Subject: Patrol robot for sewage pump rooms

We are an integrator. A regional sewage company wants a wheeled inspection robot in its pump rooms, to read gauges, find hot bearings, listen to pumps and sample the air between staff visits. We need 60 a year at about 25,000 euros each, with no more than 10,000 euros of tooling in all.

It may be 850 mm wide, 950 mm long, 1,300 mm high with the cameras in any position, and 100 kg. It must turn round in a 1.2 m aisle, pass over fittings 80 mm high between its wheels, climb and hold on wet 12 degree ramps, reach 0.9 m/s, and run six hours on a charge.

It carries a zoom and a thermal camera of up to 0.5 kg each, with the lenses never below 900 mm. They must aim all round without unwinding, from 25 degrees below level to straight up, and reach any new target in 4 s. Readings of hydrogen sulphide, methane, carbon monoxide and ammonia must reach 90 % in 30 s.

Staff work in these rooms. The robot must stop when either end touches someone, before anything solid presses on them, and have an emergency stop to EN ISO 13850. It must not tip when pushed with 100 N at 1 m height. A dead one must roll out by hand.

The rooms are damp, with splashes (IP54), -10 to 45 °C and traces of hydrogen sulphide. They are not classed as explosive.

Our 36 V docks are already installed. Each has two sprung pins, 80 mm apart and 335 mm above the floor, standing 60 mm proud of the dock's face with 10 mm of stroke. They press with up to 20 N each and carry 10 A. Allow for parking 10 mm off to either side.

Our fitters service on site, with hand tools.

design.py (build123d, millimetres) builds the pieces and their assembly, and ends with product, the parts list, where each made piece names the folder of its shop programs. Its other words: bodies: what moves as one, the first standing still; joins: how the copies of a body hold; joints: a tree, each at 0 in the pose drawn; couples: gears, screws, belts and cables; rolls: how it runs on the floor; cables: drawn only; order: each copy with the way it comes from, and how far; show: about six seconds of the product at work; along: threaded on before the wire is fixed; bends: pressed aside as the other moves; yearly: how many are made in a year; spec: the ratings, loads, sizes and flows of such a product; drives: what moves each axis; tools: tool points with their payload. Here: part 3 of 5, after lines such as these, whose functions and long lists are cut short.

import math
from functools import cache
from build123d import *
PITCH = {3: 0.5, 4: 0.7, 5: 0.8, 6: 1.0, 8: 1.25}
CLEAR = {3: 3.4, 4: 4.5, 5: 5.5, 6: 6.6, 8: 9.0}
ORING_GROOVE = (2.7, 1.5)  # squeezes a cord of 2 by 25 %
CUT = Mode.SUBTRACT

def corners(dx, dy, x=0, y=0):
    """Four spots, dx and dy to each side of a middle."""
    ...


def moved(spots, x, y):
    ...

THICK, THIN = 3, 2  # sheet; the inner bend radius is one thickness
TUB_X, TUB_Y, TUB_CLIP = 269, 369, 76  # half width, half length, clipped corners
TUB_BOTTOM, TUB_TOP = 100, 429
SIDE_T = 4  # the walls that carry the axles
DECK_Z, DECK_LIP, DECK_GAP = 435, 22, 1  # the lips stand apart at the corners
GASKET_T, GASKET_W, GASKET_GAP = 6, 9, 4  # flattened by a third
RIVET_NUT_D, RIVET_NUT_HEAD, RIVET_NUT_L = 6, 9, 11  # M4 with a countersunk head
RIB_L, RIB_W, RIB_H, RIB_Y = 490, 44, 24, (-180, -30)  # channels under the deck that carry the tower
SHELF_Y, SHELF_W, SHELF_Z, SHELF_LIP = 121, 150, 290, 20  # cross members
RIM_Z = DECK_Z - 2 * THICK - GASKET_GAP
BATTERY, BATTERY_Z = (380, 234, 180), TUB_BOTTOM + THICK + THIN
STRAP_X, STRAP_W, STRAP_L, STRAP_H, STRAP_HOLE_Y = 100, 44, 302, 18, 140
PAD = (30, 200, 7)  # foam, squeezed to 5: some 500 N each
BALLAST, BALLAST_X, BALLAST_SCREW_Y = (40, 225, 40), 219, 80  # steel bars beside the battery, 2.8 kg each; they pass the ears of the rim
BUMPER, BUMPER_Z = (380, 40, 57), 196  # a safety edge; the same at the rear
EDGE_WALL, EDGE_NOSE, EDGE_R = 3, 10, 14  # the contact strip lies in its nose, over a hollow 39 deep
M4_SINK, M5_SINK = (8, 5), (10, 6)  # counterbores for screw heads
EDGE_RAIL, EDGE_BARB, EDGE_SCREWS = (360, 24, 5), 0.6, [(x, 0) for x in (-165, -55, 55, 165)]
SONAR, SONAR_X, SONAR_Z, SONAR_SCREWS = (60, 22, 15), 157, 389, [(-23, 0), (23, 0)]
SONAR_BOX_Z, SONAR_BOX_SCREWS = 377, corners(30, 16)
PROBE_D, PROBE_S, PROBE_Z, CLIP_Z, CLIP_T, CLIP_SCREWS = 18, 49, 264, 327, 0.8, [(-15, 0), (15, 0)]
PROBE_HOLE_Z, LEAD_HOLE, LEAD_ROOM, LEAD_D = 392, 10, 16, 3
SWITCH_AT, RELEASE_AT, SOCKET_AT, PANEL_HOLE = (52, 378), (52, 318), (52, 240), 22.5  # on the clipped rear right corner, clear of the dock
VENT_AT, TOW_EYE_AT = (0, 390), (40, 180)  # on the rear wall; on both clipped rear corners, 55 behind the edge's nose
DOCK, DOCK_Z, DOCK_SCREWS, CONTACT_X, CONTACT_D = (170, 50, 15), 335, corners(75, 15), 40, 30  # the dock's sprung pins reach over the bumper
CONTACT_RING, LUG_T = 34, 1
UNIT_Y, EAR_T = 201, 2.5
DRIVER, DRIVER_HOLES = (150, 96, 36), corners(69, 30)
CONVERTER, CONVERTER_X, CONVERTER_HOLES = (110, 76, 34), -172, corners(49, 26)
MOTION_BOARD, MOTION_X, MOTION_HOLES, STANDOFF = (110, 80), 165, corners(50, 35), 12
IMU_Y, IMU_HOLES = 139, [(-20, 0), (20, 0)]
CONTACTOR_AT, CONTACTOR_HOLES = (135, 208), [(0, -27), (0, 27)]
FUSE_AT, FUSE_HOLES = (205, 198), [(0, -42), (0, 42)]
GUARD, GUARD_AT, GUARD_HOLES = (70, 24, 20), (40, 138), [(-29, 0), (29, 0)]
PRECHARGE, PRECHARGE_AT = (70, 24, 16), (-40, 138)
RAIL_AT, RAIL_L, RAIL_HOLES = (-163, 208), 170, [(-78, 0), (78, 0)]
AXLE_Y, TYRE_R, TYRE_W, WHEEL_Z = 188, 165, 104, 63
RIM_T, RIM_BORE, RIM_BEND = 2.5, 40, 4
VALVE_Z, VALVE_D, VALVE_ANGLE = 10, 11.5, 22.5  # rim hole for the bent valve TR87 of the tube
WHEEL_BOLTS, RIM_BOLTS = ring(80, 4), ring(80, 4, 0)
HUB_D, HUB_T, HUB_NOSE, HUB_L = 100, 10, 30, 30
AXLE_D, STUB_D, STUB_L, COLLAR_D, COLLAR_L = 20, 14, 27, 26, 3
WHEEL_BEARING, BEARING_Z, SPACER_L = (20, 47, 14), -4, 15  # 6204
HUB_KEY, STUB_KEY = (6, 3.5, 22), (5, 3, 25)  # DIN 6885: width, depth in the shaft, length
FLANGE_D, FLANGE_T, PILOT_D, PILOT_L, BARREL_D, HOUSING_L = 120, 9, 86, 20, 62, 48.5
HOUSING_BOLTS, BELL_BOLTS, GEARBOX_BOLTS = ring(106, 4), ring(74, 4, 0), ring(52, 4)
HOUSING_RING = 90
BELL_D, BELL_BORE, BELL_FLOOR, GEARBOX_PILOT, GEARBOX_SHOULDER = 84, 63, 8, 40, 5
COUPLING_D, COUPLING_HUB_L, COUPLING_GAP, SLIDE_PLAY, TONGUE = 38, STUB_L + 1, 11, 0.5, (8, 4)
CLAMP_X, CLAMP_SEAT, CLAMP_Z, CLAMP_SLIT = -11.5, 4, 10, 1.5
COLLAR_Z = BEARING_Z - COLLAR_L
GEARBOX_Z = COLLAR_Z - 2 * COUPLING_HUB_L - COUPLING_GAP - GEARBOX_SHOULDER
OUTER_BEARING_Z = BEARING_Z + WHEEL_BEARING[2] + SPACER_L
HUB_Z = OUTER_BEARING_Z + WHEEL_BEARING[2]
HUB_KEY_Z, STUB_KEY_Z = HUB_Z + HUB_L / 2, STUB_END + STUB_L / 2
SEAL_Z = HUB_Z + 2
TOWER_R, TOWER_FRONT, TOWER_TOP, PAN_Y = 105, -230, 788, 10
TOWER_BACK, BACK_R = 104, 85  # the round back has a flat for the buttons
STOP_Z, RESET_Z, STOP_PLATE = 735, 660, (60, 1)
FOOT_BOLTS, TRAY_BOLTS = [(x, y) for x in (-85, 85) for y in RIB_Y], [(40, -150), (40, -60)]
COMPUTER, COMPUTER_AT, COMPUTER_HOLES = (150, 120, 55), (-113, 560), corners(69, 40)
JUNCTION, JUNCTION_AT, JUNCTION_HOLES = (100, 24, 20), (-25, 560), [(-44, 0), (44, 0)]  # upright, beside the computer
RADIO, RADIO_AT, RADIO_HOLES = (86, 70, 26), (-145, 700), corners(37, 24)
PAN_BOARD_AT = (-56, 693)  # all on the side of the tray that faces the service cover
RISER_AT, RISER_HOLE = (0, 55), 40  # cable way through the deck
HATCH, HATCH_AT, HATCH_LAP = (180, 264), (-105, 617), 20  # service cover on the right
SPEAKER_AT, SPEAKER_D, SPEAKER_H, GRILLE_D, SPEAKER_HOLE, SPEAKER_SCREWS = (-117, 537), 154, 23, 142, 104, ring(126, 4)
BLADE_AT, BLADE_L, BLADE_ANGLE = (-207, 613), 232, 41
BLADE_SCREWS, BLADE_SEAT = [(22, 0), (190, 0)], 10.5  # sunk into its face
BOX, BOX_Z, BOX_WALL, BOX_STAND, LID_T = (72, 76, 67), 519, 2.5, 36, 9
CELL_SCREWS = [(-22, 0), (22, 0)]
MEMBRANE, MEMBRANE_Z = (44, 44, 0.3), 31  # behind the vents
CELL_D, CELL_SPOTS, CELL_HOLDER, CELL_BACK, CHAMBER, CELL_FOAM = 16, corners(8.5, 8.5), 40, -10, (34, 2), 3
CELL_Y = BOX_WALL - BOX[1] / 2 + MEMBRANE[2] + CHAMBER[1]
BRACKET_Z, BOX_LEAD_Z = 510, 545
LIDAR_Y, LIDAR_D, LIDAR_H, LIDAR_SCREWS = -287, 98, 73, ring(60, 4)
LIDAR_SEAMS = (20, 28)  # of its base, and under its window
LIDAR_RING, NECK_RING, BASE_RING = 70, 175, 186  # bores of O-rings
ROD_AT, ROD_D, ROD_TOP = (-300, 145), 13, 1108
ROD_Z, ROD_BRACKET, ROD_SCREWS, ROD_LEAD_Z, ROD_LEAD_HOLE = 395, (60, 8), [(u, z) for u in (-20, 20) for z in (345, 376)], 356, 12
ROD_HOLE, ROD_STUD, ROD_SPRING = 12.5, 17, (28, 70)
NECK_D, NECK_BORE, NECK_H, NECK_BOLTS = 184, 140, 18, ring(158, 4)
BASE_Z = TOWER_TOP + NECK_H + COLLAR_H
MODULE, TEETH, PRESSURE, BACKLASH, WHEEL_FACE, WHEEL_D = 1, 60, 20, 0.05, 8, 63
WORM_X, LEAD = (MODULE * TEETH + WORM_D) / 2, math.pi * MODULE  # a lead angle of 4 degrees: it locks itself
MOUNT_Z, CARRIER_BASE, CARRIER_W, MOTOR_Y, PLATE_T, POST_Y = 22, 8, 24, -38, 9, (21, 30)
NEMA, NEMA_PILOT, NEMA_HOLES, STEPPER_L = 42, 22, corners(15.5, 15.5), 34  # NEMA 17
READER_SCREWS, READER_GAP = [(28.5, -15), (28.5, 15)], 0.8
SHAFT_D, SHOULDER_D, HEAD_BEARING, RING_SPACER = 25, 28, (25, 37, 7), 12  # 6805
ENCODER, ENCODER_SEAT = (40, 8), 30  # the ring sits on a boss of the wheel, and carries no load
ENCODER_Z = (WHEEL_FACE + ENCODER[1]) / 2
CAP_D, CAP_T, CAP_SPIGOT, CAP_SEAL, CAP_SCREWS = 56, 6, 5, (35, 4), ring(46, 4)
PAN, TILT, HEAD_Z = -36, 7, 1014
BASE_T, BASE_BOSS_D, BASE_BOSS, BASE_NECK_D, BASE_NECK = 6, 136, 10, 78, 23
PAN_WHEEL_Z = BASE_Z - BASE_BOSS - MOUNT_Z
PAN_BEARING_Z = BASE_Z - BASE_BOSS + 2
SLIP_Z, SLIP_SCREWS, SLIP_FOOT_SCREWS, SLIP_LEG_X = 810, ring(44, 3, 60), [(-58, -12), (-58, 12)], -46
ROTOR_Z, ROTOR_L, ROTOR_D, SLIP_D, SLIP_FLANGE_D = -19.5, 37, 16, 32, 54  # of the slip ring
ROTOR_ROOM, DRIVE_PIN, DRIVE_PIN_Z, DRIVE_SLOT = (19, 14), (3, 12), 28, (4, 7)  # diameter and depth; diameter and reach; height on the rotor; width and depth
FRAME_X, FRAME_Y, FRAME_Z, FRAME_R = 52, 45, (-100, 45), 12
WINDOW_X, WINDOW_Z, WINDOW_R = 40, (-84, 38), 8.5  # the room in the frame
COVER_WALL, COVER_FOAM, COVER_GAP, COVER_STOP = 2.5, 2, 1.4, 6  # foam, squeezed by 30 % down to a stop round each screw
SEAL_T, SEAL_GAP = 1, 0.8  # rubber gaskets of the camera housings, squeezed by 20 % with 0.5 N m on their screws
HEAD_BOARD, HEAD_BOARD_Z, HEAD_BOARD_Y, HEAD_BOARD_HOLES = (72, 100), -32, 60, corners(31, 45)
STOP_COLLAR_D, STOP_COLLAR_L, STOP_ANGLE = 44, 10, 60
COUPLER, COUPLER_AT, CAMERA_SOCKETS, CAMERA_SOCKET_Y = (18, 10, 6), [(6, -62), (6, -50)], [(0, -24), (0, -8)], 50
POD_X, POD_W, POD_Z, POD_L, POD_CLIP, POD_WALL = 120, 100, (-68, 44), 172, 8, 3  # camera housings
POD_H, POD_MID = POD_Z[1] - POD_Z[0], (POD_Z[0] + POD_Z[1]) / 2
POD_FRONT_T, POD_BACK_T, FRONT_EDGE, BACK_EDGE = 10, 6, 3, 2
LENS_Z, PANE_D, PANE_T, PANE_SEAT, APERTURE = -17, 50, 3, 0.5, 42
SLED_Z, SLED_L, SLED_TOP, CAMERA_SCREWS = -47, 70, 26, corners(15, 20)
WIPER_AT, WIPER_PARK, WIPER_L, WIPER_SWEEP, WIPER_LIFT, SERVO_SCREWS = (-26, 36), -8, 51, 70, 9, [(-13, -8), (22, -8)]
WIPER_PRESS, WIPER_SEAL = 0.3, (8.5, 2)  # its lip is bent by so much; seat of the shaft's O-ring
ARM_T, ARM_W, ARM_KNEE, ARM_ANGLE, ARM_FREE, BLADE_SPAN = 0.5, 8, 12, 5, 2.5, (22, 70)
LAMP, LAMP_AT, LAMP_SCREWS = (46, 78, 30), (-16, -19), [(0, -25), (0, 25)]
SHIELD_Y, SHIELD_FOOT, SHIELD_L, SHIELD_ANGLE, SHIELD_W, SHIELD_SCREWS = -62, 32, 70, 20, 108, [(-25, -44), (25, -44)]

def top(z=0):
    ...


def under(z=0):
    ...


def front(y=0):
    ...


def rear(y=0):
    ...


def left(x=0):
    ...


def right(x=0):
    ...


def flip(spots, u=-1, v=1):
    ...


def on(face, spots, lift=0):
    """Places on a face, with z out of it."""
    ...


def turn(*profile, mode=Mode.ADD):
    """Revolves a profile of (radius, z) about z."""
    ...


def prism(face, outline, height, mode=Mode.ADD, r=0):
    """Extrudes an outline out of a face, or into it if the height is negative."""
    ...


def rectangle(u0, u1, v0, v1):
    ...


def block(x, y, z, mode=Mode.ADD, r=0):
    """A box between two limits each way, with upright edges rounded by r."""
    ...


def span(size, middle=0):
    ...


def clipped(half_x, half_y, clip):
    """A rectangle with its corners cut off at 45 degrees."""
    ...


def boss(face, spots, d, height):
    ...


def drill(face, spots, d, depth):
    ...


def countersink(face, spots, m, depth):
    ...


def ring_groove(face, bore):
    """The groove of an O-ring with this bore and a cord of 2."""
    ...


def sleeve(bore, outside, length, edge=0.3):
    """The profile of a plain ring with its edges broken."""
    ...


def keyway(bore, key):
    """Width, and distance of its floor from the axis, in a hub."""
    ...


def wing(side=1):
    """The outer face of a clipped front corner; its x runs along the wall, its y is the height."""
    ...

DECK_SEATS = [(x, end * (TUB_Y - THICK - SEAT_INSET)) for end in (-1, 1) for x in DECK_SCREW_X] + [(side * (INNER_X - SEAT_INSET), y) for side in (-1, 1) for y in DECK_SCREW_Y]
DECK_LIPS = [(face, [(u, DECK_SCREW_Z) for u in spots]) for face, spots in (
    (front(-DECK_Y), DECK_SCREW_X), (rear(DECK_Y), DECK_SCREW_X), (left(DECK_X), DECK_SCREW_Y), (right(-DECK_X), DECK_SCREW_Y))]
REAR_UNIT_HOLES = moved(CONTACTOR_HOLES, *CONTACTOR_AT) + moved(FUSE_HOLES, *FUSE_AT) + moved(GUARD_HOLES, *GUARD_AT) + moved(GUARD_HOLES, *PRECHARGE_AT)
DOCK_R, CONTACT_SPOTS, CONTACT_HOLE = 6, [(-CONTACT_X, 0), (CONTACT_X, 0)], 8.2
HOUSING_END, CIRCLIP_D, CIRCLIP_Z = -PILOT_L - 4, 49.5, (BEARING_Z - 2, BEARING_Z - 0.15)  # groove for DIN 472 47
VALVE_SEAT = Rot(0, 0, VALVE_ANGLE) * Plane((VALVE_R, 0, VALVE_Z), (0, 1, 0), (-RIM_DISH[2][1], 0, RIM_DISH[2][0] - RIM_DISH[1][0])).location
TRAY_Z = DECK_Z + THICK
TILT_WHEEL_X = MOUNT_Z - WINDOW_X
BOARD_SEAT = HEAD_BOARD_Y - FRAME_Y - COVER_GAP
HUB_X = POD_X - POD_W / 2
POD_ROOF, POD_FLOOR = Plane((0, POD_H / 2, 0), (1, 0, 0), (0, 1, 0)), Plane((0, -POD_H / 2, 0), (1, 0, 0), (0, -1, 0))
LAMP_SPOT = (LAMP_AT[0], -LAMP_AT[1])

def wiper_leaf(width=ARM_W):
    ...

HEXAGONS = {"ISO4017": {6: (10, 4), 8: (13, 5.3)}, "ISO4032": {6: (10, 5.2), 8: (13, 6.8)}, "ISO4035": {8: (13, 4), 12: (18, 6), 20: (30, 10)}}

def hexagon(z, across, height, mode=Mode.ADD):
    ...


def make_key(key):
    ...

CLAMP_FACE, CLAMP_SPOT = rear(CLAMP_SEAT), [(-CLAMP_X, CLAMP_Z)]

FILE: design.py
def make_coupling_hub():
    """It is slit along, opposite its keyway; its two tongues lie across the slit."""
    with BuildPart() as hub:
        turn(*sleeve(STUB_D, COUPLING_D, COUPLING_HUB_L + TONGUE[1], 0.5))
        for side in (-1, 1):
            block(span(COUPLING_D, side * (COUPLING_D + TONGUE[0]) / 2), span(COUPLING_D), (COUPLING_HUB_L, COUPLING_HUB_L + TONGUE[1]), CUT)
        width, floor = keyway(STUB_D, STUB_KEY)
        block((0, floor), span(width), (0, COUPLING_HUB_L), CUT)
        block((-COUPLING_D, 0), span(CLAMP_SLIT), (0, COUPLING_HUB_L), CUT)
        drill(rear(COUPLING_D / 2), CLAMP_SPOT, 9, COUPLING_D / 2 - CLAMP_SEAT)
        drill(CLAMP_FACE, CLAMP_SPOT, CLEAR[5], CLAMP_SEAT)
        drill(CLAMP_FACE, CLAMP_SPOT, 5, COUPLING_D)
    return hub.part


def make_coupling_slide():
    """A disc with a groove in each face, the one square to the other."""
    half, width, depth = COUPLING_GAP / 2 - SLIDE_PLAY, TONGUE[0] + 0.04, TONGUE[1]
    with BuildPart() as slide:
        boss(top(-half), [(0, 0)], COUPLING_D, 2 * half)
        block(span(width), span(COUPLING_D), (half - depth, half), CUT)
        block(span(COUPLING_D), span(width), (-half, depth - half), CUT)
    return slide.part


def make_gearmotor_shaft():
    r, end = STUB_D / 2 - 0.01, GEARBOX_SHOULDER + STUB_L
    with BuildPart() as shaft:
        turn((0, -9.5), (8.5, -9.5), (8.5, GEARBOX_SHOULDER), (r, GEARBOX_SHOULDER), (r, end - 0.5), (r - 0.5, end), (0, end))
        add(left(STUB_D / 2 - STUB_KEY[1]).location * Pos(0, end - STUB_L / 2) * make_key(STUB_KEY))
    return shaft.part


def make_valve():
    """It turns outward, where an inflator reaches it."""
    r, knee = VALVE_D / 2, 13
    with BuildPart() as valve:
        turn((0, -RIM_T - 2.3), (r + 0.5, -RIM_T - 2.3), (r + 0.5, -RIM_T - 0.3), (r, -RIM_T - 0.3), (r, 0.5), (4, 3), (3.5, knee + 2), (2, knee + 3.5), (0, knee + 3.5))
        outward = rear() if VALVE_SEAT.y_axis.direction.Z > 0 else front()
        boss(outward, [(0, knee)], 6, 18)
        boss(outward.offset(18), [(0, knee)], 8, 11)
    return valve.part


BATTERY_SOCKETS = [(-40, 80), (40, 80), (0, 80)]  # load; charge; CAN


def make_battery():
    with BuildPart() as battery:
        block(span(BATTERY[0]), span(BATTERY[1]), (0, BATTERY[2]))
        fillet(battery.edges(), 6)
        for x, y in BATTERY_SOCKETS:
            block(span(32, x), span(18, y), (BATTERY[2], BATTERY[2] + 12), r=2)
        for x in (-155, 155):
            block(span(16, x), span(130), (BATTERY[2], BATTERY[2] + 26), r=3)
            block(span(20, x), span(106), (BATTERY[2], BATTERY[2] + 18), CUT)
    return battery.part


def housed(size, holes, sockets=(), fins=0, hole=CLEAR[4]):
    """A unit in a box with two ears. Its sockets stand 8 proud of its long sides or its top."""
    with BuildPart() as unit:
        block(span(size[0]), span(size[1]), (0, EAR_T), r=2)
        block(span(size[0] - 24), span(size[1]), (EAR_T, size[2]), r=2)
        for k in range(fins):
            block(span(4, (k - (fins - 1) / 2) * 9), span(size[1] / 2, size[1] / 4), (size[2] - 6, size[2]), CUT)
        for x, y, z in sockets:
            block(span(14, x), *((span(10, y), (size[2] - 2, z)) if z > size[2] else (span(10, y - math.copysign(5, y)), span(10, z))))
        drill(top(EAR_T), holes, hole, EAR_T)
    return unit.part


DRIVER_SOCKETS = [(x, DRIVER[1] / 2 + 8, 16) for x in (-48, -24, 24, 48)] + [(x, -25, DRIVER[2] + 8) for x in (-35, 15, 35, -12, -54, 54)]
CONVERTER_SOCKETS = [(x, -20, CONVERTER[2] + 8) for x in (-25, 25)]
GUARD_SOCKETS = [(x, 0, GUARD[2] + 8) for x in (-14, 14)]
PRECHARGE_SOCKETS = [(x, 0, PRECHARGE[2] + 8) for x in (-14, 14)]
COMPUTER_SOCKETS = [(x, side * (COMPUTER[1] / 2 + 8), 27) for side in (-1, 1) for x in (-45, -15, 15, 45)]
JUNCTION_SOCKETS = [(x, 0, JUNCTION[2] + 8) for x in (-25, 0, 25)]  # lidar; safety relay; buttons
RADIO_SOCKETS = [(x, RADIO[1] / 2 + 8, 14) for x in (-20, 0, 20)]


def make_contactor():
    with BuildPart() as contactor:
        block(span(24), span(68), (0, EAR_T), r=6)
        boss(top(), [(0, 0)], 42, 52)
        boss(top(52), [(-11, 0), (11, 0)], 9, 10)
        drill(top(EAR_T), CONTACTOR_HOLES, CLEAR[4], EAR_T)
    return contactor.part


def make_fuse_holder():
    with BuildPart() as holder:
        block(span(30), span(96), (0, EAR_T), r=4)
        block(span(30), span(70), (0, 26), r=4)
        boss(top(26), [(0, -24), (0, 24)], 9, 8)
        drill(top(EAR_T), FUSE_HOLES, CLEAR[4], EAR_T)
    return holder.part


def make_rail():
    """EN 60715 top-hat rail, 35 x 7.5."""
    half = [(12.5, 1), (12.5, 7.5), (17.5, 7.5), (17.5, 6.5), (13.5, 6.5), (13.5, 0)]
    with BuildPart() as rail:
        prism(left(-RAIL_L / 2), half + flip(half[::-1]), RAIL_L)
        drill(top(1), RAIL_HOLES, CLEAR[4], 1)
    return rail.part


def make_rail_unit(width, length, height):
    half = [(17.5, 7.5), (17.5, 6.5), (16.9, 6.5), (17.9, 4), (length / 2, 4), (length / 2, height - 22), (length / 2 - 14, height - 22), (length / 2 - 14, height)]
    with BuildPart() as unit:
        prism(left(-width / 2), half + flip(half[::-1]), width)
    return unit.part


PANEL_DEPTH, SWITCH_STUD = 42, 11
PANEL_BODY = [(0, -PANEL_DEPTH), (9, -PANEL_DEPTH), (9, -16), (11, -16), (11, 0)]  # M22 x 1.5


def make_stop_button():
    with BuildPart() as button:
        turn(*PANEL_BODY, (15, 0), (15, 8), (10, 9), (10, 16), (20, 17), (20, 24), (14, 29), (0, 30))
    return button.part


def make_push_button():
    with BuildPart() as button:
        turn(*PANEL_BODY, (15, 0), (14, 9), (11.5, 9), (11.5, 7), (0, 7))
    return button.part


def make_key_switch():
    with BuildPart() as switch:
        turn(*PANEL_BODY, (15, 0), (14, 9), (10, 9), (10, 12), (0, 12))
        block(span(2.5), span(9), (4, 12), CUT)
    return switch.part


def make_panel_socket():
    """With its cap screwed on."""
    with BuildPart() as socket:
        turn(*PANEL_BODY, (15, 0), (15, 3), (12, 3), (12, 4), (14, 4), (14, 16), (13, 17), (0, 17))
    return socket.part


def make_junction_box():
    """Three M12 sockets stand in a row on its face."""
    with BuildPart() as box:
        add(housed(JUNCTION, JUNCTION_HOLES))
        boss(top(JUNCTION[2]), [spot[:2] for spot in JUNCTION_SOCKETS], 13, 8)
    return box.part


def make_tow_eye():
    """Eye bolt DIN 580 M8."""
    with BuildPart() as eye:
        turn((0, -13), (4, -13), (4, 0), (10, 0), (10, 3), (7, 6), (0, 6))
        with Locations((0, 0, 18)):
            Torus(14, 4, rotation=(90, 0, 0))
    return eye.part


def make_cone_screw():
    """Set screw ISO 4027 M5 x 12; its origin is the apex of the point."""
    with BuildPart() as screw:
        turn((0, 0.3), (0.3, 0.3), (2.5, 2.5), (2.5, 12.3), (0, 12.3))
        hexagon(12.3, 2.5, -3, CUT)
    return screw.part


def make_membrane():
    with BuildPart() as membrane:
        block(span(MEMBRANE[0]), span(MEMBRANE[1]), (0, MEMBRANE[2]), r=3)
    return membrane.part


def make_main_switch():
    with BuildPart() as switch:
        turn((0, 10 - PANEL_DEPTH), (22, 10 - PANEL_DEPTH), (22, -THICK), (11, -THICK), (11, 10), (9.5, 10), (9.5, 14), (0, 14))
        boss(top(-PANEL_DEPTH), [(-SWITCH_STUD, 0), (SWITCH_STUD, 0)], 8, 10)
        block(span(7), span(18), (14, 28), r=3)
    return switch.part


def edge_rail():
    """A dovetail that the rubber snaps over."""
    half = [(EDGE_RAIL[1] / 2, 0), (EDGE_RAIL[1] / 2 + EDGE_BARB, EDGE_RAIL[2] - 1), (EDGE_RAIL[1] / 2 - 1, EDGE_RAIL[2])]
    return left(-EDGE_RAIL[0] / 2), half + flip(half[::-1]), EDGE_RAIL[0]


def make_edge_rail():
    with BuildPart() as rail:
        prism(*edge_rail())
        countersink(top(EDGE_RAIL[2]), EDGE_SCREWS, 5, EDGE_RAIL[2])
        drill(top(EDGE_RAIL[2]), [(0, 0)], LEAD_ROOM, EDGE_RAIL[2])
    return rail.part


def make_safety_edge():
    """A hollow rubber profile with closed ends."""
    floor = EDGE_RAIL[2] + EDGE_WALL
    with BuildPart() as hollow:
        block(span(BUMPER[0] - 2 * EDGE_WALL), span(BUMPER[1] - 2 * EDGE_WALL), (floor, BUMPER[2] - EDGE_NOSE))
        fillet(hollow.faces().sort_by(Axis.Z)[-1].edges(), EDGE_R / 2)
    with BuildPart() as edge:
        block(span(BUMPER[0]), span(BUMPER[1]), (0, BUMPER[2]))
        fillet(edge.faces().sort_by(Axis.Z)[-1].edges(), EDGE_R)
        add(hollow.part, mode=CUT)
        prism(*edge_rail(), CUT)
        drill(front(-BUMPER[1] / 2), [(x, floor + 4) for x, _ in EDGE_SCREWS], 4, EDGE_WALL)  # it breathes and drains below
    return edge.part


def make_sonar():
    with BuildPart() as sonar:
        block(span(SONAR[0]), span(SONAR[1]), (0, SONAR[2]), r=4)
        drill(top(SONAR[2]), [(-14, 0), (14, 0)], 15, 1)
        boss(under(), [(0, 0)], 8, 8)
        drill(under(), SONAR_SCREWS, 3, 7)
    return sonar.part


def make_tapped_box(size, holes):
    with BuildPart() as box:
        block(span(size[0]), span(size[1]), (0, size[2]), r=4)
        chamfer(box.faces().sort_by(Axis.Z)[-1].edges(), 1.5)
        drill(under(), holes, 4, 9)
    return box.part


def make_probe():
    r = PROBE_D / 2
    with BuildPart() as probe:
        turn((0, 0), (r - 1, 0), (r, 1), (r, 24), (r - 2, 24), (r - 2, 28), (r, 28), (r, 72), (6, 76), (6, 82), (3.5, 84), (3, 99), (0, 99))
    return probe.part


def make_saddle_clip():
    """Its bow is 0.3 lower than the probe, so that the screws draw it tight."""
    r, middle = PROBE_D / 2, PROBE_D / 2 - 0.3
    with BuildPart() as clip:
        with BuildSketch(front(5)):
            with Locations((0, CLIP_T / 2)):
                Rectangle(39, CLIP_T)
            for radius, mode in ((r + CLIP_T, Mode.ADD), (r, CUT)):
                with Locations((0, middle)):
                    Circle(radius, mode=mode)
                Polygon(*rectangle(-radius, radius, 0, middle), align=None, mode=mode)
            split(bisect_by=rear())
        extrude(amount=10)
        drill(top(CLIP_T), CLIP_SCREWS, CLEAR[3], CLIP_T)
    return clip.part


def make_lidar():
    r = LIDAR_D / 2
    with BuildPart() as lidar:
        turn((0, -12), (7, -12), (7, 0), (r - 8, 0), (r - 8, 4), (r - 2, 6), (r, 12), (r, 28), (r - 1, 30), (r - 9, 62), (r - 7, 64), (r - 7, LIDAR_H - 2), (r - 9, LIDAR_H), (0, LIDAR_H))
        for z in LIDAR_SEAMS:
            turn(*rectangle(r - 1, r, z - 1, z), mode=CUT)
        drill(under(), LIDAR_SCREWS, 4, 9)
        ring_groove(under(), LIDAR_RING)
    return lidar.part


ROD_L, ROD_HEAD = ROD_TOP - 28 - ROD_Z, 28


def make_aerial_rod():
    """The barrel spring of its foot lies in a rubber sleeve."""
    r, end = ROD_SPRING[0] / 2, ROD_SPRING[1] + 10
    with BuildPart() as rod:
        turn((0, -ROD_STUD), (6, -ROD_STUD), (6, 0), (12, 0), (12, 10), (r, 18), (r, end - 8), (12, end), (12, end + 10), (ROD_D / 2 + 2, end + 16), (ROD_D / 2 + 2, end + 40), (ROD_D / 2, end + 42),
             (ROD_D / 2, ROD_L), (4, ROD_L), (4, ROD_L + 10), (0, ROD_L + 10))
    return rod.part


def make_aerial_head():
    with BuildPart() as head:
        turn(*sleeve(8, 26, ROD_HEAD, 2)[1:5], (0, ROD_HEAD), (0, 12), (4, 12), (4, 0))
    return head.part


def make_blade_aerial():
    half = [(-15, 7), (-8, 15), (BLADE_L - 62, 15), (BLADE_L, 9)]
    with BuildPart() as blade:
        prism(top(3), half + flip(half[::-1], 1, -1), 12, r=3)
        chamfer(blade.faces().sort_by(Axis.Z)[-1].edges(), 2)
        turn((0, -4), (6, -4), (6, 0), (11, 0), (11, 3), (0, 3))
        boss(top(), BLADE_SCREWS, 12, 3)
        drill(top(15), BLADE_SCREWS, CLEAR[4], 15)
        drill(top(15), BLADE_SCREWS, 7.5, 15 - BLADE_SEAT)
    return blade.part


def make_loudspeaker():
    with BuildPart() as speaker:
        turn((0, 18), (14, 20), (48, 2), (SPEAKER_HOLE / 2, 0), (70, 0), (70, 8), (55, 8), (34, 30), (36, 30), (36, 50), (0, 50))
        drill(under(), SPEAKER_SCREWS, 4, 8)
    return speaker.part


def make_plug(d, length):
    with BuildPart() as plug:
        boss(top(), [(0, 0)], d, length)
    return plug.part


CELL_FACE = front(CELL_Y).location * Pos(0, MEMBRANE_Z + SEAL_GAP)


def make_gas_cells():
    """Four cells lie in a holder, with their inlets in its face."""
    with BuildPart() as cells:
        block(span(52), (CELL_BACK - 12, 10), (0, 2), r=2)
        block(span(34), (CELL_BACK - 12, CELL_BACK), (0, MEMBRANE_Z + CELL_D), r=2)
        prism(Plane(CELL_FACE), rectangle(*span(CELL_HOLDER), *span(CELL_HOLDER)), -20, r=2)
        drill(CELL_FACE, CELL_SPOTS, CELL_D, 0.2)
        drill(top(2), CELL_SCREWS, 3.3, 2)
    return cells.part


def make_stepper_case():
    with BuildPart() as case:
        for z, clip in (((-STEPPER_L, -25), 4), ((-25, -8), 7), ((-8, 0), 4)):
            prism(top(z[0]), clipped(NEMA / 2, NEMA / 2, clip), z[1] - z[0])
        turn(*rectangle(7, NEMA_PILOT / 2 - 0.02, 0, 2))
        block(span(16), (-NEMA / 2 - 5, 0), (-STEPPER_L, -25))
        drill(top(), [(0, 0)], 5.4, 22)
        drill(top(), NEMA_HOLES, 3, 4.5)
    return case.part


def make_stepper_shaft():
    with BuildPart() as shaft:
        boss(top(-21.5), [(0, 0)], 4.98, 41.5)
        block(span(6), (-3, -2), (6, 20), CUT)
    return shaft.part

def make_encoder_reader():
    """Its nose is centred on the ring's width, and reads it from 0.2 to 1.5 away."""
    with BuildPart() as reader:
        block((ENCODER[0] / 2 + READER_GAP, 33), span(38), (9.5, MOUNT_Z - CARRIER_BASE), r=1)
        block((ENCODER[0] / 2 + READER_GAP, 27), span(18), span(ENCODER[1] - 1, ENCODER_Z), r=1)
        drill(top(MOUNT_Z), READER_SCREWS, CLEAR[3], MOUNT_Z)
    return reader.part


def make_slip_ring_stator():
    with BuildPart() as stator:
        turn((0, -40), (SLIP_D / 2, -40), (SLIP_D / 2, 0), (SLIP_FLANGE_D / 2, 0), (SLIP_FLANGE_D / 2, 2.4), (ROTOR_D / 2 + 0.2, 2.4), (ROTOR_D / 2 + 0.2, -20), (0, -20))
        drill(top(2.4), SLIP_SCREWS, CLEAR[3], 2.4)
    return stator.part


def make_slip_ring_rotor():
    with BuildPart() as rotor:
        boss(top(), [(0, 0)], ROTOR_D, ROTOR_L)
        boss(right(), [(0, DRIVE_PIN_Z)], *DRIVE_PIN)
    return rotor.part


def camera_mounting():
    """The threads under a camera, and its sockets for power and Ethernet, which face the housing's back."""
    drill(under(SLED_Z), CAMERA_SCREWS, 3, 5.5)
    for x, z in CAMERA_SOCKETS:
        block(span(14, x), (CAMERA_SOCKET_Y - 8, CAMERA_SOCKET_Y), span(7, z))


def make_ethernet_coupler():
    with BuildPart() as coupler:
        block(span(COUPLER[0]), span(COUPLER[1]), (0, COUPLER[2]), r=1)
    return coupler.part


def make_zoom_camera():
    with BuildPart() as camera:
        block(span(50), (-66, 8), (SLED_Z, SLED_Z + 60), r=3)
        block(span(50), (8, 46), (SLED_Z, SLED_Z + 6))
        boss(front(-66), [(0, LENS_Z)], 44, 18)
        for y in (16, 28, 40):
            block(span(42), span(6, y), (SLED_Z, SLED_Z + 50))
        camera_mounting()
    return camera.part


def make_thermal_camera():
    with BuildPart() as camera:
        block(span(44), (-28, 46), (SLED_Z, SLED_Z + 8))
        block(span(44), (-28, 22), (SLED_Z, LENS_Z + 22), r=3)
        boss(front(-28), [(0, LENS_Z)], 36, 34)
        boss(front(-62), [(0, LENS_Z)], 44, 22)
        for y in (30, 42):
            block(span(38), span(6, y), (SLED_Z, LENS_Z + 19))
        camera_mounting()
    return camera.part


def make_servo_case():
    with BuildPart() as case:
        block((-9, 18), (-9, 9), (-30, 0), r=2)
        for x, y in SERVO_SCREWS:
            block(span(12, x - math.copysign(2.5, x)), span(7, y), (-2, 0), r=1)
        drill(top(), SERVO_SCREWS, CLEAR[3], 2)
        drill(top(), [(0, 0)], 6.4, 8)
    return case.part


WIPER_Z = POD_FRONT_T + WIPER_LIFT


def make_servo_shaft():
    with BuildPart() as shaft:
        boss(top(-7.5), [(0, 0)], 6, 7.5 + WIPER_Z + ARM_T - 0.1)
        for side in (-1, 1):
            block(span(2, side * 3.25), span(8), (WIPER_Z, WIPER_Z + ARM_T), CUT)
        drill(top(WIPER_Z + ARM_T), [(0, 0)], 3, 7)
    return shaft.part


def make_wiper_blade():
    """A lip on a stiff back; the saddle amid it is stretched over the arm's tip."""
    back, lip = 4.5 - WIPER_LIFT, -WIPER_LIFT - WIPER_PRESS
    half = [(4, back), (4, back - 1.5), (0.5, lip)]
    with BuildPart() as leaf:
        wiper_leaf(ARM_W - 0.3)
    with BuildPart() as blade:
        prism(front(-BLADE_SPAN[0]), half + flip(half[::-1]), BLADE_SPAN[1] - BLADE_SPAN[0])
        block(span(ARM_W + 3), span(6, -sum(BLADE_SPAN) / 2), (back - 1, -0.5))
        add(leaf.part, mode=CUT)
    return blade.part


def make_fill_lamp():
    with BuildPart() as lamp:
        block(span(LAMP[0]), span(LAMP[1]), (0, LAMP[2]), r=5)
        chamfer(lamp.faces().sort_by(Axis.Z)[-1].edges(), 3)
        drill(rear(LAMP[1] / 2), [(-9, 14), (9, 14)], 15, 1.5)
        boss(top(LAMP[2]), [(0, 0)], 14, 14)
        drill(top(LAMP[2]), LAMP_SCREWS, CLEAR[3], LAMP[2])
    return lamp.part


def make_edge_trim():
    """A rubber edge protector round the sun shield's front and sides."""
    half = SHIELD_W / 2
    with BuildPart() as trim:
        prism(left(-half - 2), [(-SHIELD_L - 2, THIN + 2), (-SHIELD_L - 2, -9), (-4, -2), (-4, THIN + 2)], SHIELD_W + 4)
        block(span(SHIELD_W - 4), (3 - SHIELD_L, 0), (-10, 10), CUT)
        block(span(SHIELD_W), (-SHIELD_L, 0), (0, THIN), CUT)
    return trim.part


# ================================================================ places
HERE, HALF_TURN, OVER = Location(), Rot(0, 0, 180), Rot(180, 0, 0)
ENDS = [HALF_TURN, HERE]  # the front and the rear shelf
SIDES = [left(TUB_X).location, right(-TUB_X).location]
WHEELS = ["front left wheel", "rear left wheel", "front right wheel", "rear right wheel"]
AXLES = [Pos(0, y, TYRE_R) * side for side in SIDES for y in (-AXLE_Y, AXLE_Y)]
NOSE, TAIL, CORNER = front(-TUB_Y).location, rear(TUB_Y).location, wing().location
REAR_CORNER, ROD_ON = HALF_TURN * CORNER, Pos(*ROD_AT, ROD_Z)
FRONT_SHELF, REAR_SHELF = (end * Pos(0, 0, SHELF_Z) for end in ENDS)
DRIVERS = [FRONT_SHELF * Pos(0, UNIT_Y), REAR_SHELF * Pos(0, UNIT_Y)]
CONVERTER_ON, IMU_ON = FRONT_SHELF * Pos(CONVERTER_X, UNIT_Y), FRONT_SHELF * Pos(0, IMU_Y)
MOTION_ON = FRONT_SHELF * Pos(MOTION_X, UNIT_Y, STANDOFF - THICK)
RAIL_ON, GUARD_ON, PRECHARGE_ON = on(REAR_SHELF, [RAIL_AT, GUARD_AT, PRECHARGE_AT])
RELAY, TERMINALS, FUSES = (45, 96, 85), (54, 86, 55), (36, 80, 50)
RELAY_ON, TERMINALS_ON, FUSES_ON = on(RAIL_ON, [(47, 0), (-5, 0), (-52, 0)])
SONARS = [at for wall in (NOSE, TAIL) for at in on(wall, [(-SONAR_X, SONAR_Z), (SONAR_X, SONAR_Z)])]
SONAR_BOX, SONAR_BOX_ON = (78, 48, 26), NOSE * Pos(0, SONAR_BOX_Z, -THICK) * OVER
BUMPERS, DOCK_ON = [wall * Pos(0, BUMPER_Z) for wall in (NOSE, TAIL)], TAIL * Pos(0, DOCK_Z)
DECK = top(DECK_Z).location
TOWER_FACE, TOWER_LEFT, TOWER_RIGHT = front(TOWER_FRONT).location, left(TOWER_R).location, right(-TOWER_R).location
HATCH_ON, SPEAKER_ON, BLADE_ON = TOWER_RIGHT * Pos(-HATCH_AT[0], HATCH_AT[1]), TOWER_LEFT * Pos(*SPEAKER_AT), TOWER_LEFT * Pos(*BLADE_AT) * Rot(0, 0, BLADE_ANGLE)
COMPUTER_ON, RADIO_ON, PAN_BOARD_FOOT = on(right(-THICK), flip([COMPUTER_AT, RADIO_AT, PAN_BOARD_AT]))
JUNCTION_ON = right(-THICK).location * Pos(-JUNCTION_AT[0], JUNCTION_AT[1]) * Rot(0, 0, 90)
PAN_BOARD_ON = PAN_BOARD_FOOT * Pos(0, 0, STANDOFF - THICK) * HALF_TURN
STOP_ON, RESET_ON = on(rear(TOWER_BACK), [(0, STOP_Z), (0, RESET_Z)])
BOX_ON = Pos(0, TOWER_FRONT - BOX_STAND - BOX[1] / 2, BOX_Z)
LID_ON = BOX_ON * Pos(0, 0, -SEAL_GAP)
BOX_BACK = rear(TOWER_FRONT - BOX_STAND).location * Pos(0, BOX_Z)
COLLAR_ON, BASE_ON = Pos(0, PAN_Y, TOWER_TOP + NECK_H), Pos(0, PAN_Y, BASE_Z)
HEAD = Pos(0, PAN_Y, HEAD_Z) * Rot(0, 0, PAN)
CRADLE = HEAD * Rot(-TILT, 0, 0)
SPINDLE_ON, SLIP_ON = HEAD * Pos(0, 0, FRAME_Z[0]), Pos(0, PAN_Y, SLIP_Z)
GEARINGS = [Pos(0, PAN_Y, PAN_WHEEL_Z), HEAD * right(TILT_WHEEL_X).location]  # pan, tilt
WORM_WHEELS = [at * Rot(0, 0, angle) for at, angle in zip(GEARINGS, (PAN, TILT))]
WORM_AXES = [at * rear().location * Pos(-WORM_X, 0) for at in GEARINGS]
WORMS = [at * Rot(0, 0, -TEETH * angle) for at, angle in zip(WORM_AXES, (PAN, TILT))]
CAPS = [BASE_ON * Pos(0, 0, BASE_NECK), HEAD * left(FRAME_X).location, HEAD * right(-FRAME_X).location]
HEAD_BEARINGS = [Pos(0, PAN_Y, PAN_BEARING_Z)] + [at * Pos(0, 0, -CAP_SPIGOT - HEAD_BEARING[2]) for at in CAPS]
COVERS = [HEAD * front(-FRAME_Y - COVER_GAP).location, HEAD * rear(FRAME_Y + COVER_GAP).location]
HEAD_BOARD_ON = COVERS[1] * Pos(0, HEAD_BOARD_Z, BOARD_SEAT) * Rot(0, 180, 0)
STOP_COLLAR_ON = CRADLE * left(WINDOW_X - STOP_COLLAR_L).location
TILT_HUBS = [CRADLE * Plane((side * HUB_X, 0, 0), way, (side, 0, 0)).location for side, way in ((1, (0, 1, 0)), (-1, (0, 0, 1)))]
SHAFT_ON = CRADLE * left().location * HALF_TURN
CAMERAS = [CRADLE * Pos(side * POD_X, 0, 0) for side in (1, -1)]  # thermal, zoom
PODS = [at * Pos(0, 0, POD_MID) * front().location for at in CAMERAS]
POD_FRONTS = [at * Pos(0, 0, POD_L / 2 + SEAL_GAP) for at in PODS]
POD_BACKS = [at * Rot(0, 180, 0) * Pos(0, 0, POD_L / 2 + SEAL_GAP) for at in PODS]
WIPER_PIVOT = POD_FRONTS[1] * Pos(*WIPER_AT)
WIPER_ON = WIPER_PIVOT * Rot(0, 0, WIPER_PARK)
SHIELD_ON, LAMP_ON = CAMERAS[1] * Pos(0, 0, POD_Z[1]), PODS[1] * POD_FLOOR.location * Pos(*LAMP_SPOT)


def each(places, spots=((0, 0),), lift=0):
    return [at for place in places for at in on(place, spots, lift)]


def behind(places, grip):
    """Places on the far face of what screws pass through, with z out of that face."""
    return [at * Pos(0, 0, -grip) * OVER for at in places]


def squeezed(places, t, gap):
    """Gaskets t thick, amid the gap under these faces."""
    return each(places, lift=-(t + gap) / 2)


def axle(z, then=HERE):
    return [at * Pos(0, 0, z) * then for at in AXLES]


# ================================================================ pieces and their places
BLACK, WHITE, STEEL, BRIGHT = "#141414 paint", "#ecebe6 paint", "zinc steel", "aluminium"
SHEET, BAR = "aluminium 5052-H32", "aluminium 6061-T6"
PIECES, AT = {}, {}


def made(name, material, finish, places, **more):
    PIECES[name], AT[name] = {"folder": name.lower().replace(" ", "_"), "material": material, "finish": finish, **more}, places


def bought(name, what, places, finish=None, grams=None, **more):
    PIECES[name], AT[name] = {"bought": what, **({"finish": finish} if finish else {}), **({"grams": grams} if grams else {}), **more}, places


def fastened(name, screw, places, grip, m, lock=""):
    """Screws, and the self-clinching nuts that they go into."""
    bought(name + " screw" + lock, screw, places, "stainless steel")
    bought(name + " nut", f"CLINCH M{m}", behind(places, grip))


def threads(m, spots, z0, z1, pitch=None, male=False):
    return [{"male": male, "d": m, "pitch": pitch or PITCH[m], "from": [x, y, z0], "to": [x, y, z1]} for x, y in spots]


def stud(d, pitch, z0, z1):
    return threads(d, [(0, 0)], z0, z1, pitch, True)


def bearing(name, number, places):
    for half in ("inner ring", "outer ring"):
        bought(f"{name} {half}", "BEARING " + number, places)


# Bulkhead units come with their gaskets. Screws through an outer wall, the charging contacts and the microphone housing are set in sealant
# Tub
made("Tub floor", SHEET, BLACK, [HERE])
made("Tub side", SHEET, BLACK, SIDES[:1])
made("Tub right side", SHEET, BLACK, SIDES[1:])
made("Tub front", SHEET, BLACK, [HERE])
made("Tub rear", SHEET, BLACK, [HALF_TURN])
made("Front shelf", SHEET, BLACK, ENDS[:1])
made("Rear shelf", SHEET, BLACK, ENDS[1:])
made("Battery cradle", SHEET, BLACK, [Pos(0, 0, TUB_BOTTOM + THICK)])
made("Tub rim", SHEET, BLACK, [Pos(0, 0, RIM_Z)])
bought("Seat standoff", f"STANDOFF M4x{THICK + GASKET_GAP}", on(top(RIM_Z), DECK_SEATS))
bought("Safety edge", "safety edge 380 x 40 x 57, two channels, switches within 8 and gives 39 in all", BUMPERS, "#262626 rubber", 360, material="rubber EPDM")
bought("Edge rail", "aluminium mounting rail for a safety edge, 360 long", AT["Safety edge"], BRIGHT, material="aluminium 6063-T6")
fastened("Bumper", "ISO10642 M5x12", each(AT["Edge rail"], EDGE_SCREWS, EDGE_RAIL[2]), EDGE_RAIL[2] + THICK, 5, ", thread lock")
bought("Tow eye", "eye bolt DIN 580 M8", [HALF_TURN * at for side in (-1, 1) for at in on(wing(side), flip([TOW_EYE_AT], side))], "stainless steel", 50, threads=stud(8, 1.25, 0, -13))
bought("Tow eye nut, thread lock", "ISO4032 M8", behind(AT["Tow eye"], THICK), "stainless steel")
bought("Ultrasonic sensor", "ultrasonic range sensor IP67, 5 V", SONARS, "#4a4a48 plastic", 30, threads=threads(3, SONAR_SCREWS, 0, 7))
bought("Ultrasonic sensor screw", "ISO4762 M3x8", behind(each(SONARS, SONAR_SCREWS), THICK))
bought("Ultrasonic controller", "ultrasonic controller for four sensors, 5 V 1 W", [SONAR_BOX_ON], "dark grey plastic", 90, threads=threads(4, SONAR_BOX_SCREWS, 0, 9))
bought("Ultrasonic controller screw", "ISO7380 M4x10", on(NOSE, moved(SONAR_BOX_SCREWS, 0, SONAR_BOX_Z)), "stainless steel")
bought("Climate probe", "temperature and humidity probe, 3.3 V", [CORNER * Pos(PROBE_S, PROBE_Z, PROBE_D / 2) * Rot(-90, 0, 0)], "stainless steel", 60)
bought("Probe clip", "saddle clip 18, stainless", [CORNER * Pos(PROBE_S, CLIP_Z)], "stainless steel", material="stainless steel 304", flexible=True)
fastened("Probe clip", "ISO7380 M3x6", on(CORNER, moved(CLIP_SCREWS, PROBE_S, CLIP_Z), CLIP_T), CLIP_T + THICK, 3)
bought("Lead grommet", "grommet 10 x 3", [CORNER * Pos(PROBE_S, PROBE_HOLE_Z), *BUMPERS, TOWER_FACE * Pos(0, BOX_LEAD_Z)], "black rubber", material="rubber EPDM")
bought("Main switch", "battery main switch 22 mm, 48 V 100 A", on(REAR_CORNER, [SWITCH_AT]), "red plastic", 120, threads=stud(22, 1.5, -THICK, 10))
bought("Brake release switch", "key switch 22 mm with three positions, 24 V 6 A, 2 NO and 1 NC", on(REAR_CORNER, [RELEASE_AT]), "black plastic", 70, threads=stud(22, 1.5, 0, -16))
bought("Release socket", "keyed two-pole panel socket 22 mm, 24 V, with fuse 3 A and screw cap, IP67", on(REAR_CORNER, [SOCKET_AT]), "black plastic", 35, threads=stud(22, 1.5, 0, -16))
bought("Stop button", "emergency stop button 22 mm, 2 NC, 24 V", each([STOP_ON], lift=STOP_PLATE[1]), "red plastic", 60, threads=stud(22, 1.5, 0, -16))
bought("Stop plate", "yellow plate 60 for an emergency stop button", [STOP_ON], "yellow plastic", 3)
bought("Reset button", "push button 22 mm, 1 NO, 24 V", [RESET_ON], "blue plastic", 40, threads=stud(22, 1.5, 0, -16))
bought("Panel nut", "ring nut M22 x 1.5", AT["Main switch"] + behind(AT["Brake release switch"] + AT["Release socket"], THICK) + behind([STOP_ON, RESET_ON], THIN), "black plastic", 4, threads=threads(22, [(0, 0)], 0, 6, 1.5))
bought("Tub vent", "membrane vent plug M12 x 1", on(TAIL, [VENT_AT]), "black plastic", 3, threads=stud(12, 1, 0, -10))
bought("Vent nut", "ISO4035 M12x1", behind(on(TAIL, [VENT_AT]), THICK))
made("Contact block", "acetal (POM)", "black plastic", [DOCK_ON])
made("Charging contact", "copper", "nickel", on(DOCK_ON, CONTACT_SPOTS, DOCK[2]))
bought("Contact nut", "ISO4032 M8", behind(AT["Charging contact"], DOCK[2]), "brass")
bought("Contact lug", "cable lug M8", each(AT["Contact nut"], lift=HEXAGONS["ISO4032"][8][1]), "copper", material="copper")
bought("Lug nut", "ISO4035 M8", each(AT["Contact lug"], lift=LUG_T), "brass")
bought("Contact O-ring", f"ORING {CONTACT_RING}x2", on(DOCK_ON, CONTACT_SPOTS, ORING_GROOVE[1] / 2))
fastened("Contact block", "ISO4762 M5x16", on(DOCK_ON, DOCK_SCREWS, DOCK[2] - M5_SINK[1]), DOCK[2] - M5_SINK[1] + THICK, 5, ", thread lock")

# Battery and electrics
made("Ballast bar", "mild steel S235", STEEL, on(top(TUB_BOTTOM + THICK), [(-BALLAST_X, 0), (BALLAST_X, 0)]))
bought("Ballast screw, thread lock", "ISO10642 M4x12", on(under(TUB_BOTTOM), corners(BALLAST_X, BALLAST_SCREW_Y)), "stainless steel")
bought("Battery", "LiFePO4 battery pack 36 V 50 Ah, with protection board, balancing, thermistor, charge gauge on CAN, and a 100 W heating film that the charging current feeds first below 5 degrees", [Pos(0, 0, BATTERY_Z)], "#2b4f86 plastic", 15000)
made("Battery strap", SHEET, BRIGHT, on(top(SHELF_Z), [(-STRAP_X, 0), (STRAP_X, 0)]))
made("Battery pad", "foam", "black foam", each(AT["Battery strap"], lift=-PAD[2]))
fastened("Strap", "ISO4762 M6x12", each(AT["Battery strap"], [(0, -STRAP_HOLE_Y), (0, STRAP_HOLE_Y)], THIN), THIN + THICK, 6, ", thread lock")
bought("Servo driver", "dual servo driver 36 V, 2 x 20 A peak, CAN, with safe torque off, 24 V inputs for logic and brakes, release terminals straight to the brakes, encoder output, brake chopper and resistor", DRIVERS, "#30343a paint", 520)
bought("Converter", "DC-DC converter 36 V to 24 V, 240 W", [CONVERTER_ON], BRIGHT, 400)
bought("Contactor", "DC contactor 100 A, coil 24 V with suppressor, mirror contact", [REAR_SHELF * Pos(*CONTACTOR_AT)], "light grey plastic", 190)
bought("Fuse holder", "fuse holder with fuse 60 A 58 V", [REAR_SHELF * Pos(*FUSE_AT)], "black plastic", 70)
bought("Charge guard", "ideal diode module 60 V 20 A with fuse 15 A", [GUARD_ON], "black plastic", 45)
bought("Precharge resistor", "aluminium-clad resistor 47 ohm 50 W", [PRECHARGE_ON], "#b89a4a paint", 40)
bought("Mounting rail", "top-hat rail EN 60715 35 x 7.5, 170 long", [RAIL_ON], STEEL, 58)
bought("Safety relay", "configurable two-channel safety relay 24 V, for stop button, two safety edges and two scanner fields, with a speed and direction monitor for two encoders, four signalling contacts, and instant and delayed 6 A contacts", [RELAY_ON], "yellow plastic", 300)
bought("Distribution block", "distribution block 2 x 80 A with branch fuses", [TERMINALS_ON], "grey plastic", 180)
bought("Fuse block", "fuse terminal block 24 V with five fuses: 5 A, 1 A, 2 A, 3 A, 2 A", [FUSES_ON], "grey plastic", 90)
fastened("Front unit", "ISO4762 M4x10", on(DRIVERS[0], DRIVER_HOLES, EAR_T) + on(CONVERTER_ON, CONVERTER_HOLES, EAR_T), EAR_T + THICK, 4)
fastened("Rear unit", "ISO4762 M4x10", on(DRIVERS[1], DRIVER_HOLES, EAR_T) + on(REAR_SHELF, REAR_UNIT_HOLES, EAR_T), EAR_T + THICK, 4)
fastened("Rail", "ISO7380 M4x8", on(RAIL_ON, RAIL_HOLES, 1), 1 + THICK, 4, ", thread lock")
bought("Inertial unit", "inertial measurement unit, 5 V", [IMU_ON], "red paint", 30)
fastened("Inertial unit", "ISO4762 M3x8", on(IMU_ON, IMU_HOLES, EAR_T), EAR_T + THICK, 3)
made("Motion board", "FR4", "green plastic", [MOTION_ON])
bought("Board standoff", f"STANDOFF M3x{STANDOFF}", on(MOTION_ON, MOTION_HOLES, -STANDOFF))
bought("Motion board screw", "ISO4762 M3x8", on(MOTION_ON, MOTION_HOLES, 1.6))

# Wheel drives
GEARBOXES, GEARBOX_SHAFTS = axle(GEARBOX_Z), axle(GEARBOX_Z, Rot(0, 0, 90))
made("Bearing housing", BAR, "black anodised aluminium", AXLES)
made("Motor bell", BAR, BRIGHT, GEARBOXES)
made("Axle", "steel C45", "blackened steel", AXLES)
made("Axle spacer", "steel C45", "blackened steel", axle(BEARING_Z + WHEEL_BEARING[2]))
COUPLING = "Oldham coupling 38 x 67, all steel, 55 N m"
bought("Coupling hub", f"clamp hub, bore 14 with keyway, of an {COUPLING}", [hub for pair in zip(axle(COLLAR_Z, OVER), each(GEARBOX_SHAFTS, lift=GEARBOX_SHOULDER)) for hub in pair],
       "blackened steel", material="steel C45", threads=[{"male": False, "d": 5, "pitch": PITCH[5], "from": [CLAMP_X, -CLAMP_SLIT / 2, CLAMP_Z], "to": [CLAMP_X, -13, CLAMP_Z]}])
bought("Coupling slide", f"greased cross slide of an {COUPLING}", axle(COLLAR_Z - COUPLING_HUB_L - COUPLING_GAP / 2), "steel", material="steel C45")
bought("Coupling screw, thread lock", "ISO4762 M5x16", each([hub * CLAMP_FACE.location for hub in AT["Coupling hub"]], CLAMP_SPOT), "blackened steel")
made("Wheel hub", "steel C45", STEEL, axle(HUB_Z))
made("Rim half", SHEET, BRIGHT, axle(WHEEL_Z + RIM_T))
made("Inner rim half", SHEET, BRIGHT, axle(WHEEL_Z - RIM_T, OVER))
bearing("Wheel bearing", "6204", [at * Pos(0, 0, z) for at in AXLES for z in (OUTER_BEARING_Z, BEARING_Z)])
bought("Circlip", "circlip DIN 472 47 x 1.75", axle(CIRCLIP_Z[1] - 1.75), "blackened steel", material="spring steel", flexible=True)
bought("Wheel seal", "lip seal DIN 3760 30 x 42 x 7", axle(SEAL_Z), "black rubber", material="rubber NBR")
bought("Housing O-ring", f"ORING {HOUSING_RING}x2", axle(ORING_GROOVE[1] / 2))
bought("Hub key", "parallel key DIN 6885 A 6 x 6 x 22", axle(HUB_KEY_Z, left(AXLE_D / 2 - HUB_KEY[1]).location), "steel", material="steel C45")
bought("Stub key", "parallel key DIN 6885 A 5 x 5 x 25", axle(STUB_KEY_Z, left(STUB_D / 2 - STUB_KEY[1]).location), "steel", material="steel C45")
bought("Axle washer", "washer DIN 440 9 x 28 x 3", axle(HUB_Z + HUB_L), STEEL, material="mild steel S235")
bought("Axle screw, thread lock", "ISO4762 M8x16", axle(HUB_Z + HUB_L + 3), STEEL)
GEARMOTOR = "brushless servo gearmotor 36 V 200 W, 28 N m at 60 rpm, with planetary gearbox 50:1, spring-applied brake 0.5 N m, encoder of 2500 lines and flying leads"
bought("Gearmotor", GEARMOTOR, GEARBOXES, "#2a2c30 paint", 2300, threads=threads(5, GEARBOX_BOLTS, 0, -10))
bought("Gearmotor shaft", GEARMOTOR, GEARBOX_SHAFTS, "steel", 60)
bought("Gearbox screw, thread lock", "ISO4762 M5x16", each(AXLES, GEARBOX_BOLTS, GEARBOX_Z + BELL_FLOOR))
bought("Bell screw, thread lock", "ISO4762 M5x40", each(AXLES, BELL_BOLTS, FLANGE_T))
fastened("Housing", "ISO4762 M6x20", each(AXLES, HOUSING_BOLTS, FLANGE_T), FLANGE_T + SIDE_T, 6, ", thread lock")
bought("Tyre", "pneumatic tyre 13 x 4.10-6, knobby tread, with tube, run at 1 bar", axle(WHEEL_Z), "#1c1c1c rubber", 2000, material="rubber NR")
bought("Tyre valve", "bent valve stem TR87 of the tube", axle(WHEEL_Z + RIM_T, VALVE_SEAT), "black rubber", material="rubber EPDM")
bought("Rim bolt, thread lock", "ISO4017 M6x12", each(AXLES, RIM_BOLTS, WHEEL_Z + RIM_T), STEEL)
bought("Rim nut", "ISO4032 M6", behind(AT["Rim bolt, thread lock"], 2 * RIM_T), STEEL)
bought("Wheel bolt, thread lock", "ISO4017 M8x16", each(AXLES, WHEEL_BOLTS, WHEEL_Z + RIM_T), STEEL)

# Deck and tower
made("Deck", SHEET, WHITE, [HERE])
made("Deck rib", SHEET, WHITE, [Pos(0, y, DECK_Z - THICK - RIB_H) for y in RIB_Y])
bought("Deck gasket", "self-adhesive hollow D seal 9 x 6, EPDM sponge, 50 N a metre when squeezed by 2", [Pos(0, 0, DECK_Z - THICK)], "black foam", 40, material="foam")
bought("Deck screw, thread lock", "ISO7380 M4x16", [at for face, spots in DECK_LIPS for at in on(face, spots)], "stainless steel")
bought("Deck nut", "knurled blind rivet nut M4, countersunk head", each(AT["Deck screw, thread lock"], lift=-THICK - DECK_GAP), "stainless steel", material="stainless steel 304",
       threads=threads(4, [(0, 0)], -SIDE_T - 1, -RIVET_NUT_L))
bought("Deck shim", "slotted shim 14 x 12 for M4, 1 thick (0.5 to 1.5 to suit)", AT["Deck nut"], "stainless steel", material="stainless steel 304")
bought("Deck grommet", "grommet 40 x 30", on(DECK, [RISER_AT]), "black rubber", material="rubber EPDM")
bought("Lidar", "lidar scanner 270 degrees, 24 V 8 W, Ethernet, with field outputs", on(DECK, [(0, LIDAR_Y)]), "#141c2c plastic", 650, threads=threads(4, LIDAR_SCREWS, 0, 9))
bought("Lidar O-ring", f"ORING {LIDAR_RING}x2", each(AT["Lidar"], lift=ORING_GROOVE[1] / 2))
bought("Lidar screw", "ISO4762 M4x10", behind(each(AT["Lidar"], LIDAR_SCREWS), THICK))
bought("Rod aerial", "glass fibre rod aerial 5.8 GHz on a spring foot that folds at 5 N m, bulkhead M12", [ROD_ON], "#8c8c88 paint", 330, threads=stud(12, 1, 0, -ROD_STUD) + stud(8, 1.25, ROD_L, ROD_L + 10))
bought("Aerial head", "aerial end cap M8", each([ROD_ON], lift=ROD_L), "black plastic", 15, threads=threads(8, [(0, 0)], 0, 12))
bought("Rod nut", "ISO4035 M12x1", behind(AT["Rod aerial"], ROD_BRACKET[1]))
made("Rod bracket", BAR, BLACK, [Plane((-TUB_X, ROD_AT[1], ROD_Z), (0, -1, 0), (0, 0, -1)).location])
fastened("Rod bracket", "ISO7380 M5x16", on(SIDES[1], moved(ROD_SCREWS, -ROD_AT[1], 0), ROD_BRACKET[1]), ROD_BRACKET[1] + SIDE_T, 5, ", thread lock")
bought("Aerial grommet", "grommet 12 x 5", on(SIDES[1], [(-ROD_AT[1], ROD_LEAD_Z)]), "black rubber", material="rubber EPDM")
made("Tower foot", SHEET, BRIGHT, [DECK])
made("Computer tray", SHEET, BRIGHT, [Pos(0, 0, TRAY_Z)])
fastened("Foot", "ISO4762 M6x12", on(DECK, FOOT_BOLTS, THICK), 2 * THICK, 6, ", thread lock")
fastened("Tray", "ISO4762 M6x16", on(DECK, TRAY_BOLTS, 2 * THICK), 3 * THICK, 6)
bought("Computer", "fanless computer 24 V 25 W, with CAN, RS-485, Ethernet switch, audio and fused 24 V outlets", [COMPUTER_ON], "#30343a paint", 1100)
bought("Radio", "wireless bridge 24 V 6 W, two aerial sockets", [RADIO_ON], "#3d5f8f paint", 220)
bought("Junction box", "passive junction box with three M12 sockets, 24 V", [JUNCTION_ON], "yellow plastic", 70)
fastened("Computer", "ISO4762 M4x10", on(COMPUTER_ON, COMPUTER_HOLES, EAR_T) + on(RADIO_ON, RADIO_HOLES, EAR_T) + on(JUNCTION_ON, JUNCTION_HOLES, EAR_T), EAR_T + THICK, 4)
bought("Pan board standoff", f"STANDOFF M3x{STANDOFF}", on(PAN_BOARD_ON, HEAD_BOARD_HOLES, -STANDOFF))
bought("Pan board screw", "ISO4762 M3x8", on(PAN_BOARD_ON, HEAD_BOARD_HOLES, 1.6))
made("Tower shell", SHEET, WHITE, [HERE])
made("Tower cap", SHEET, WHITE, [HERE])
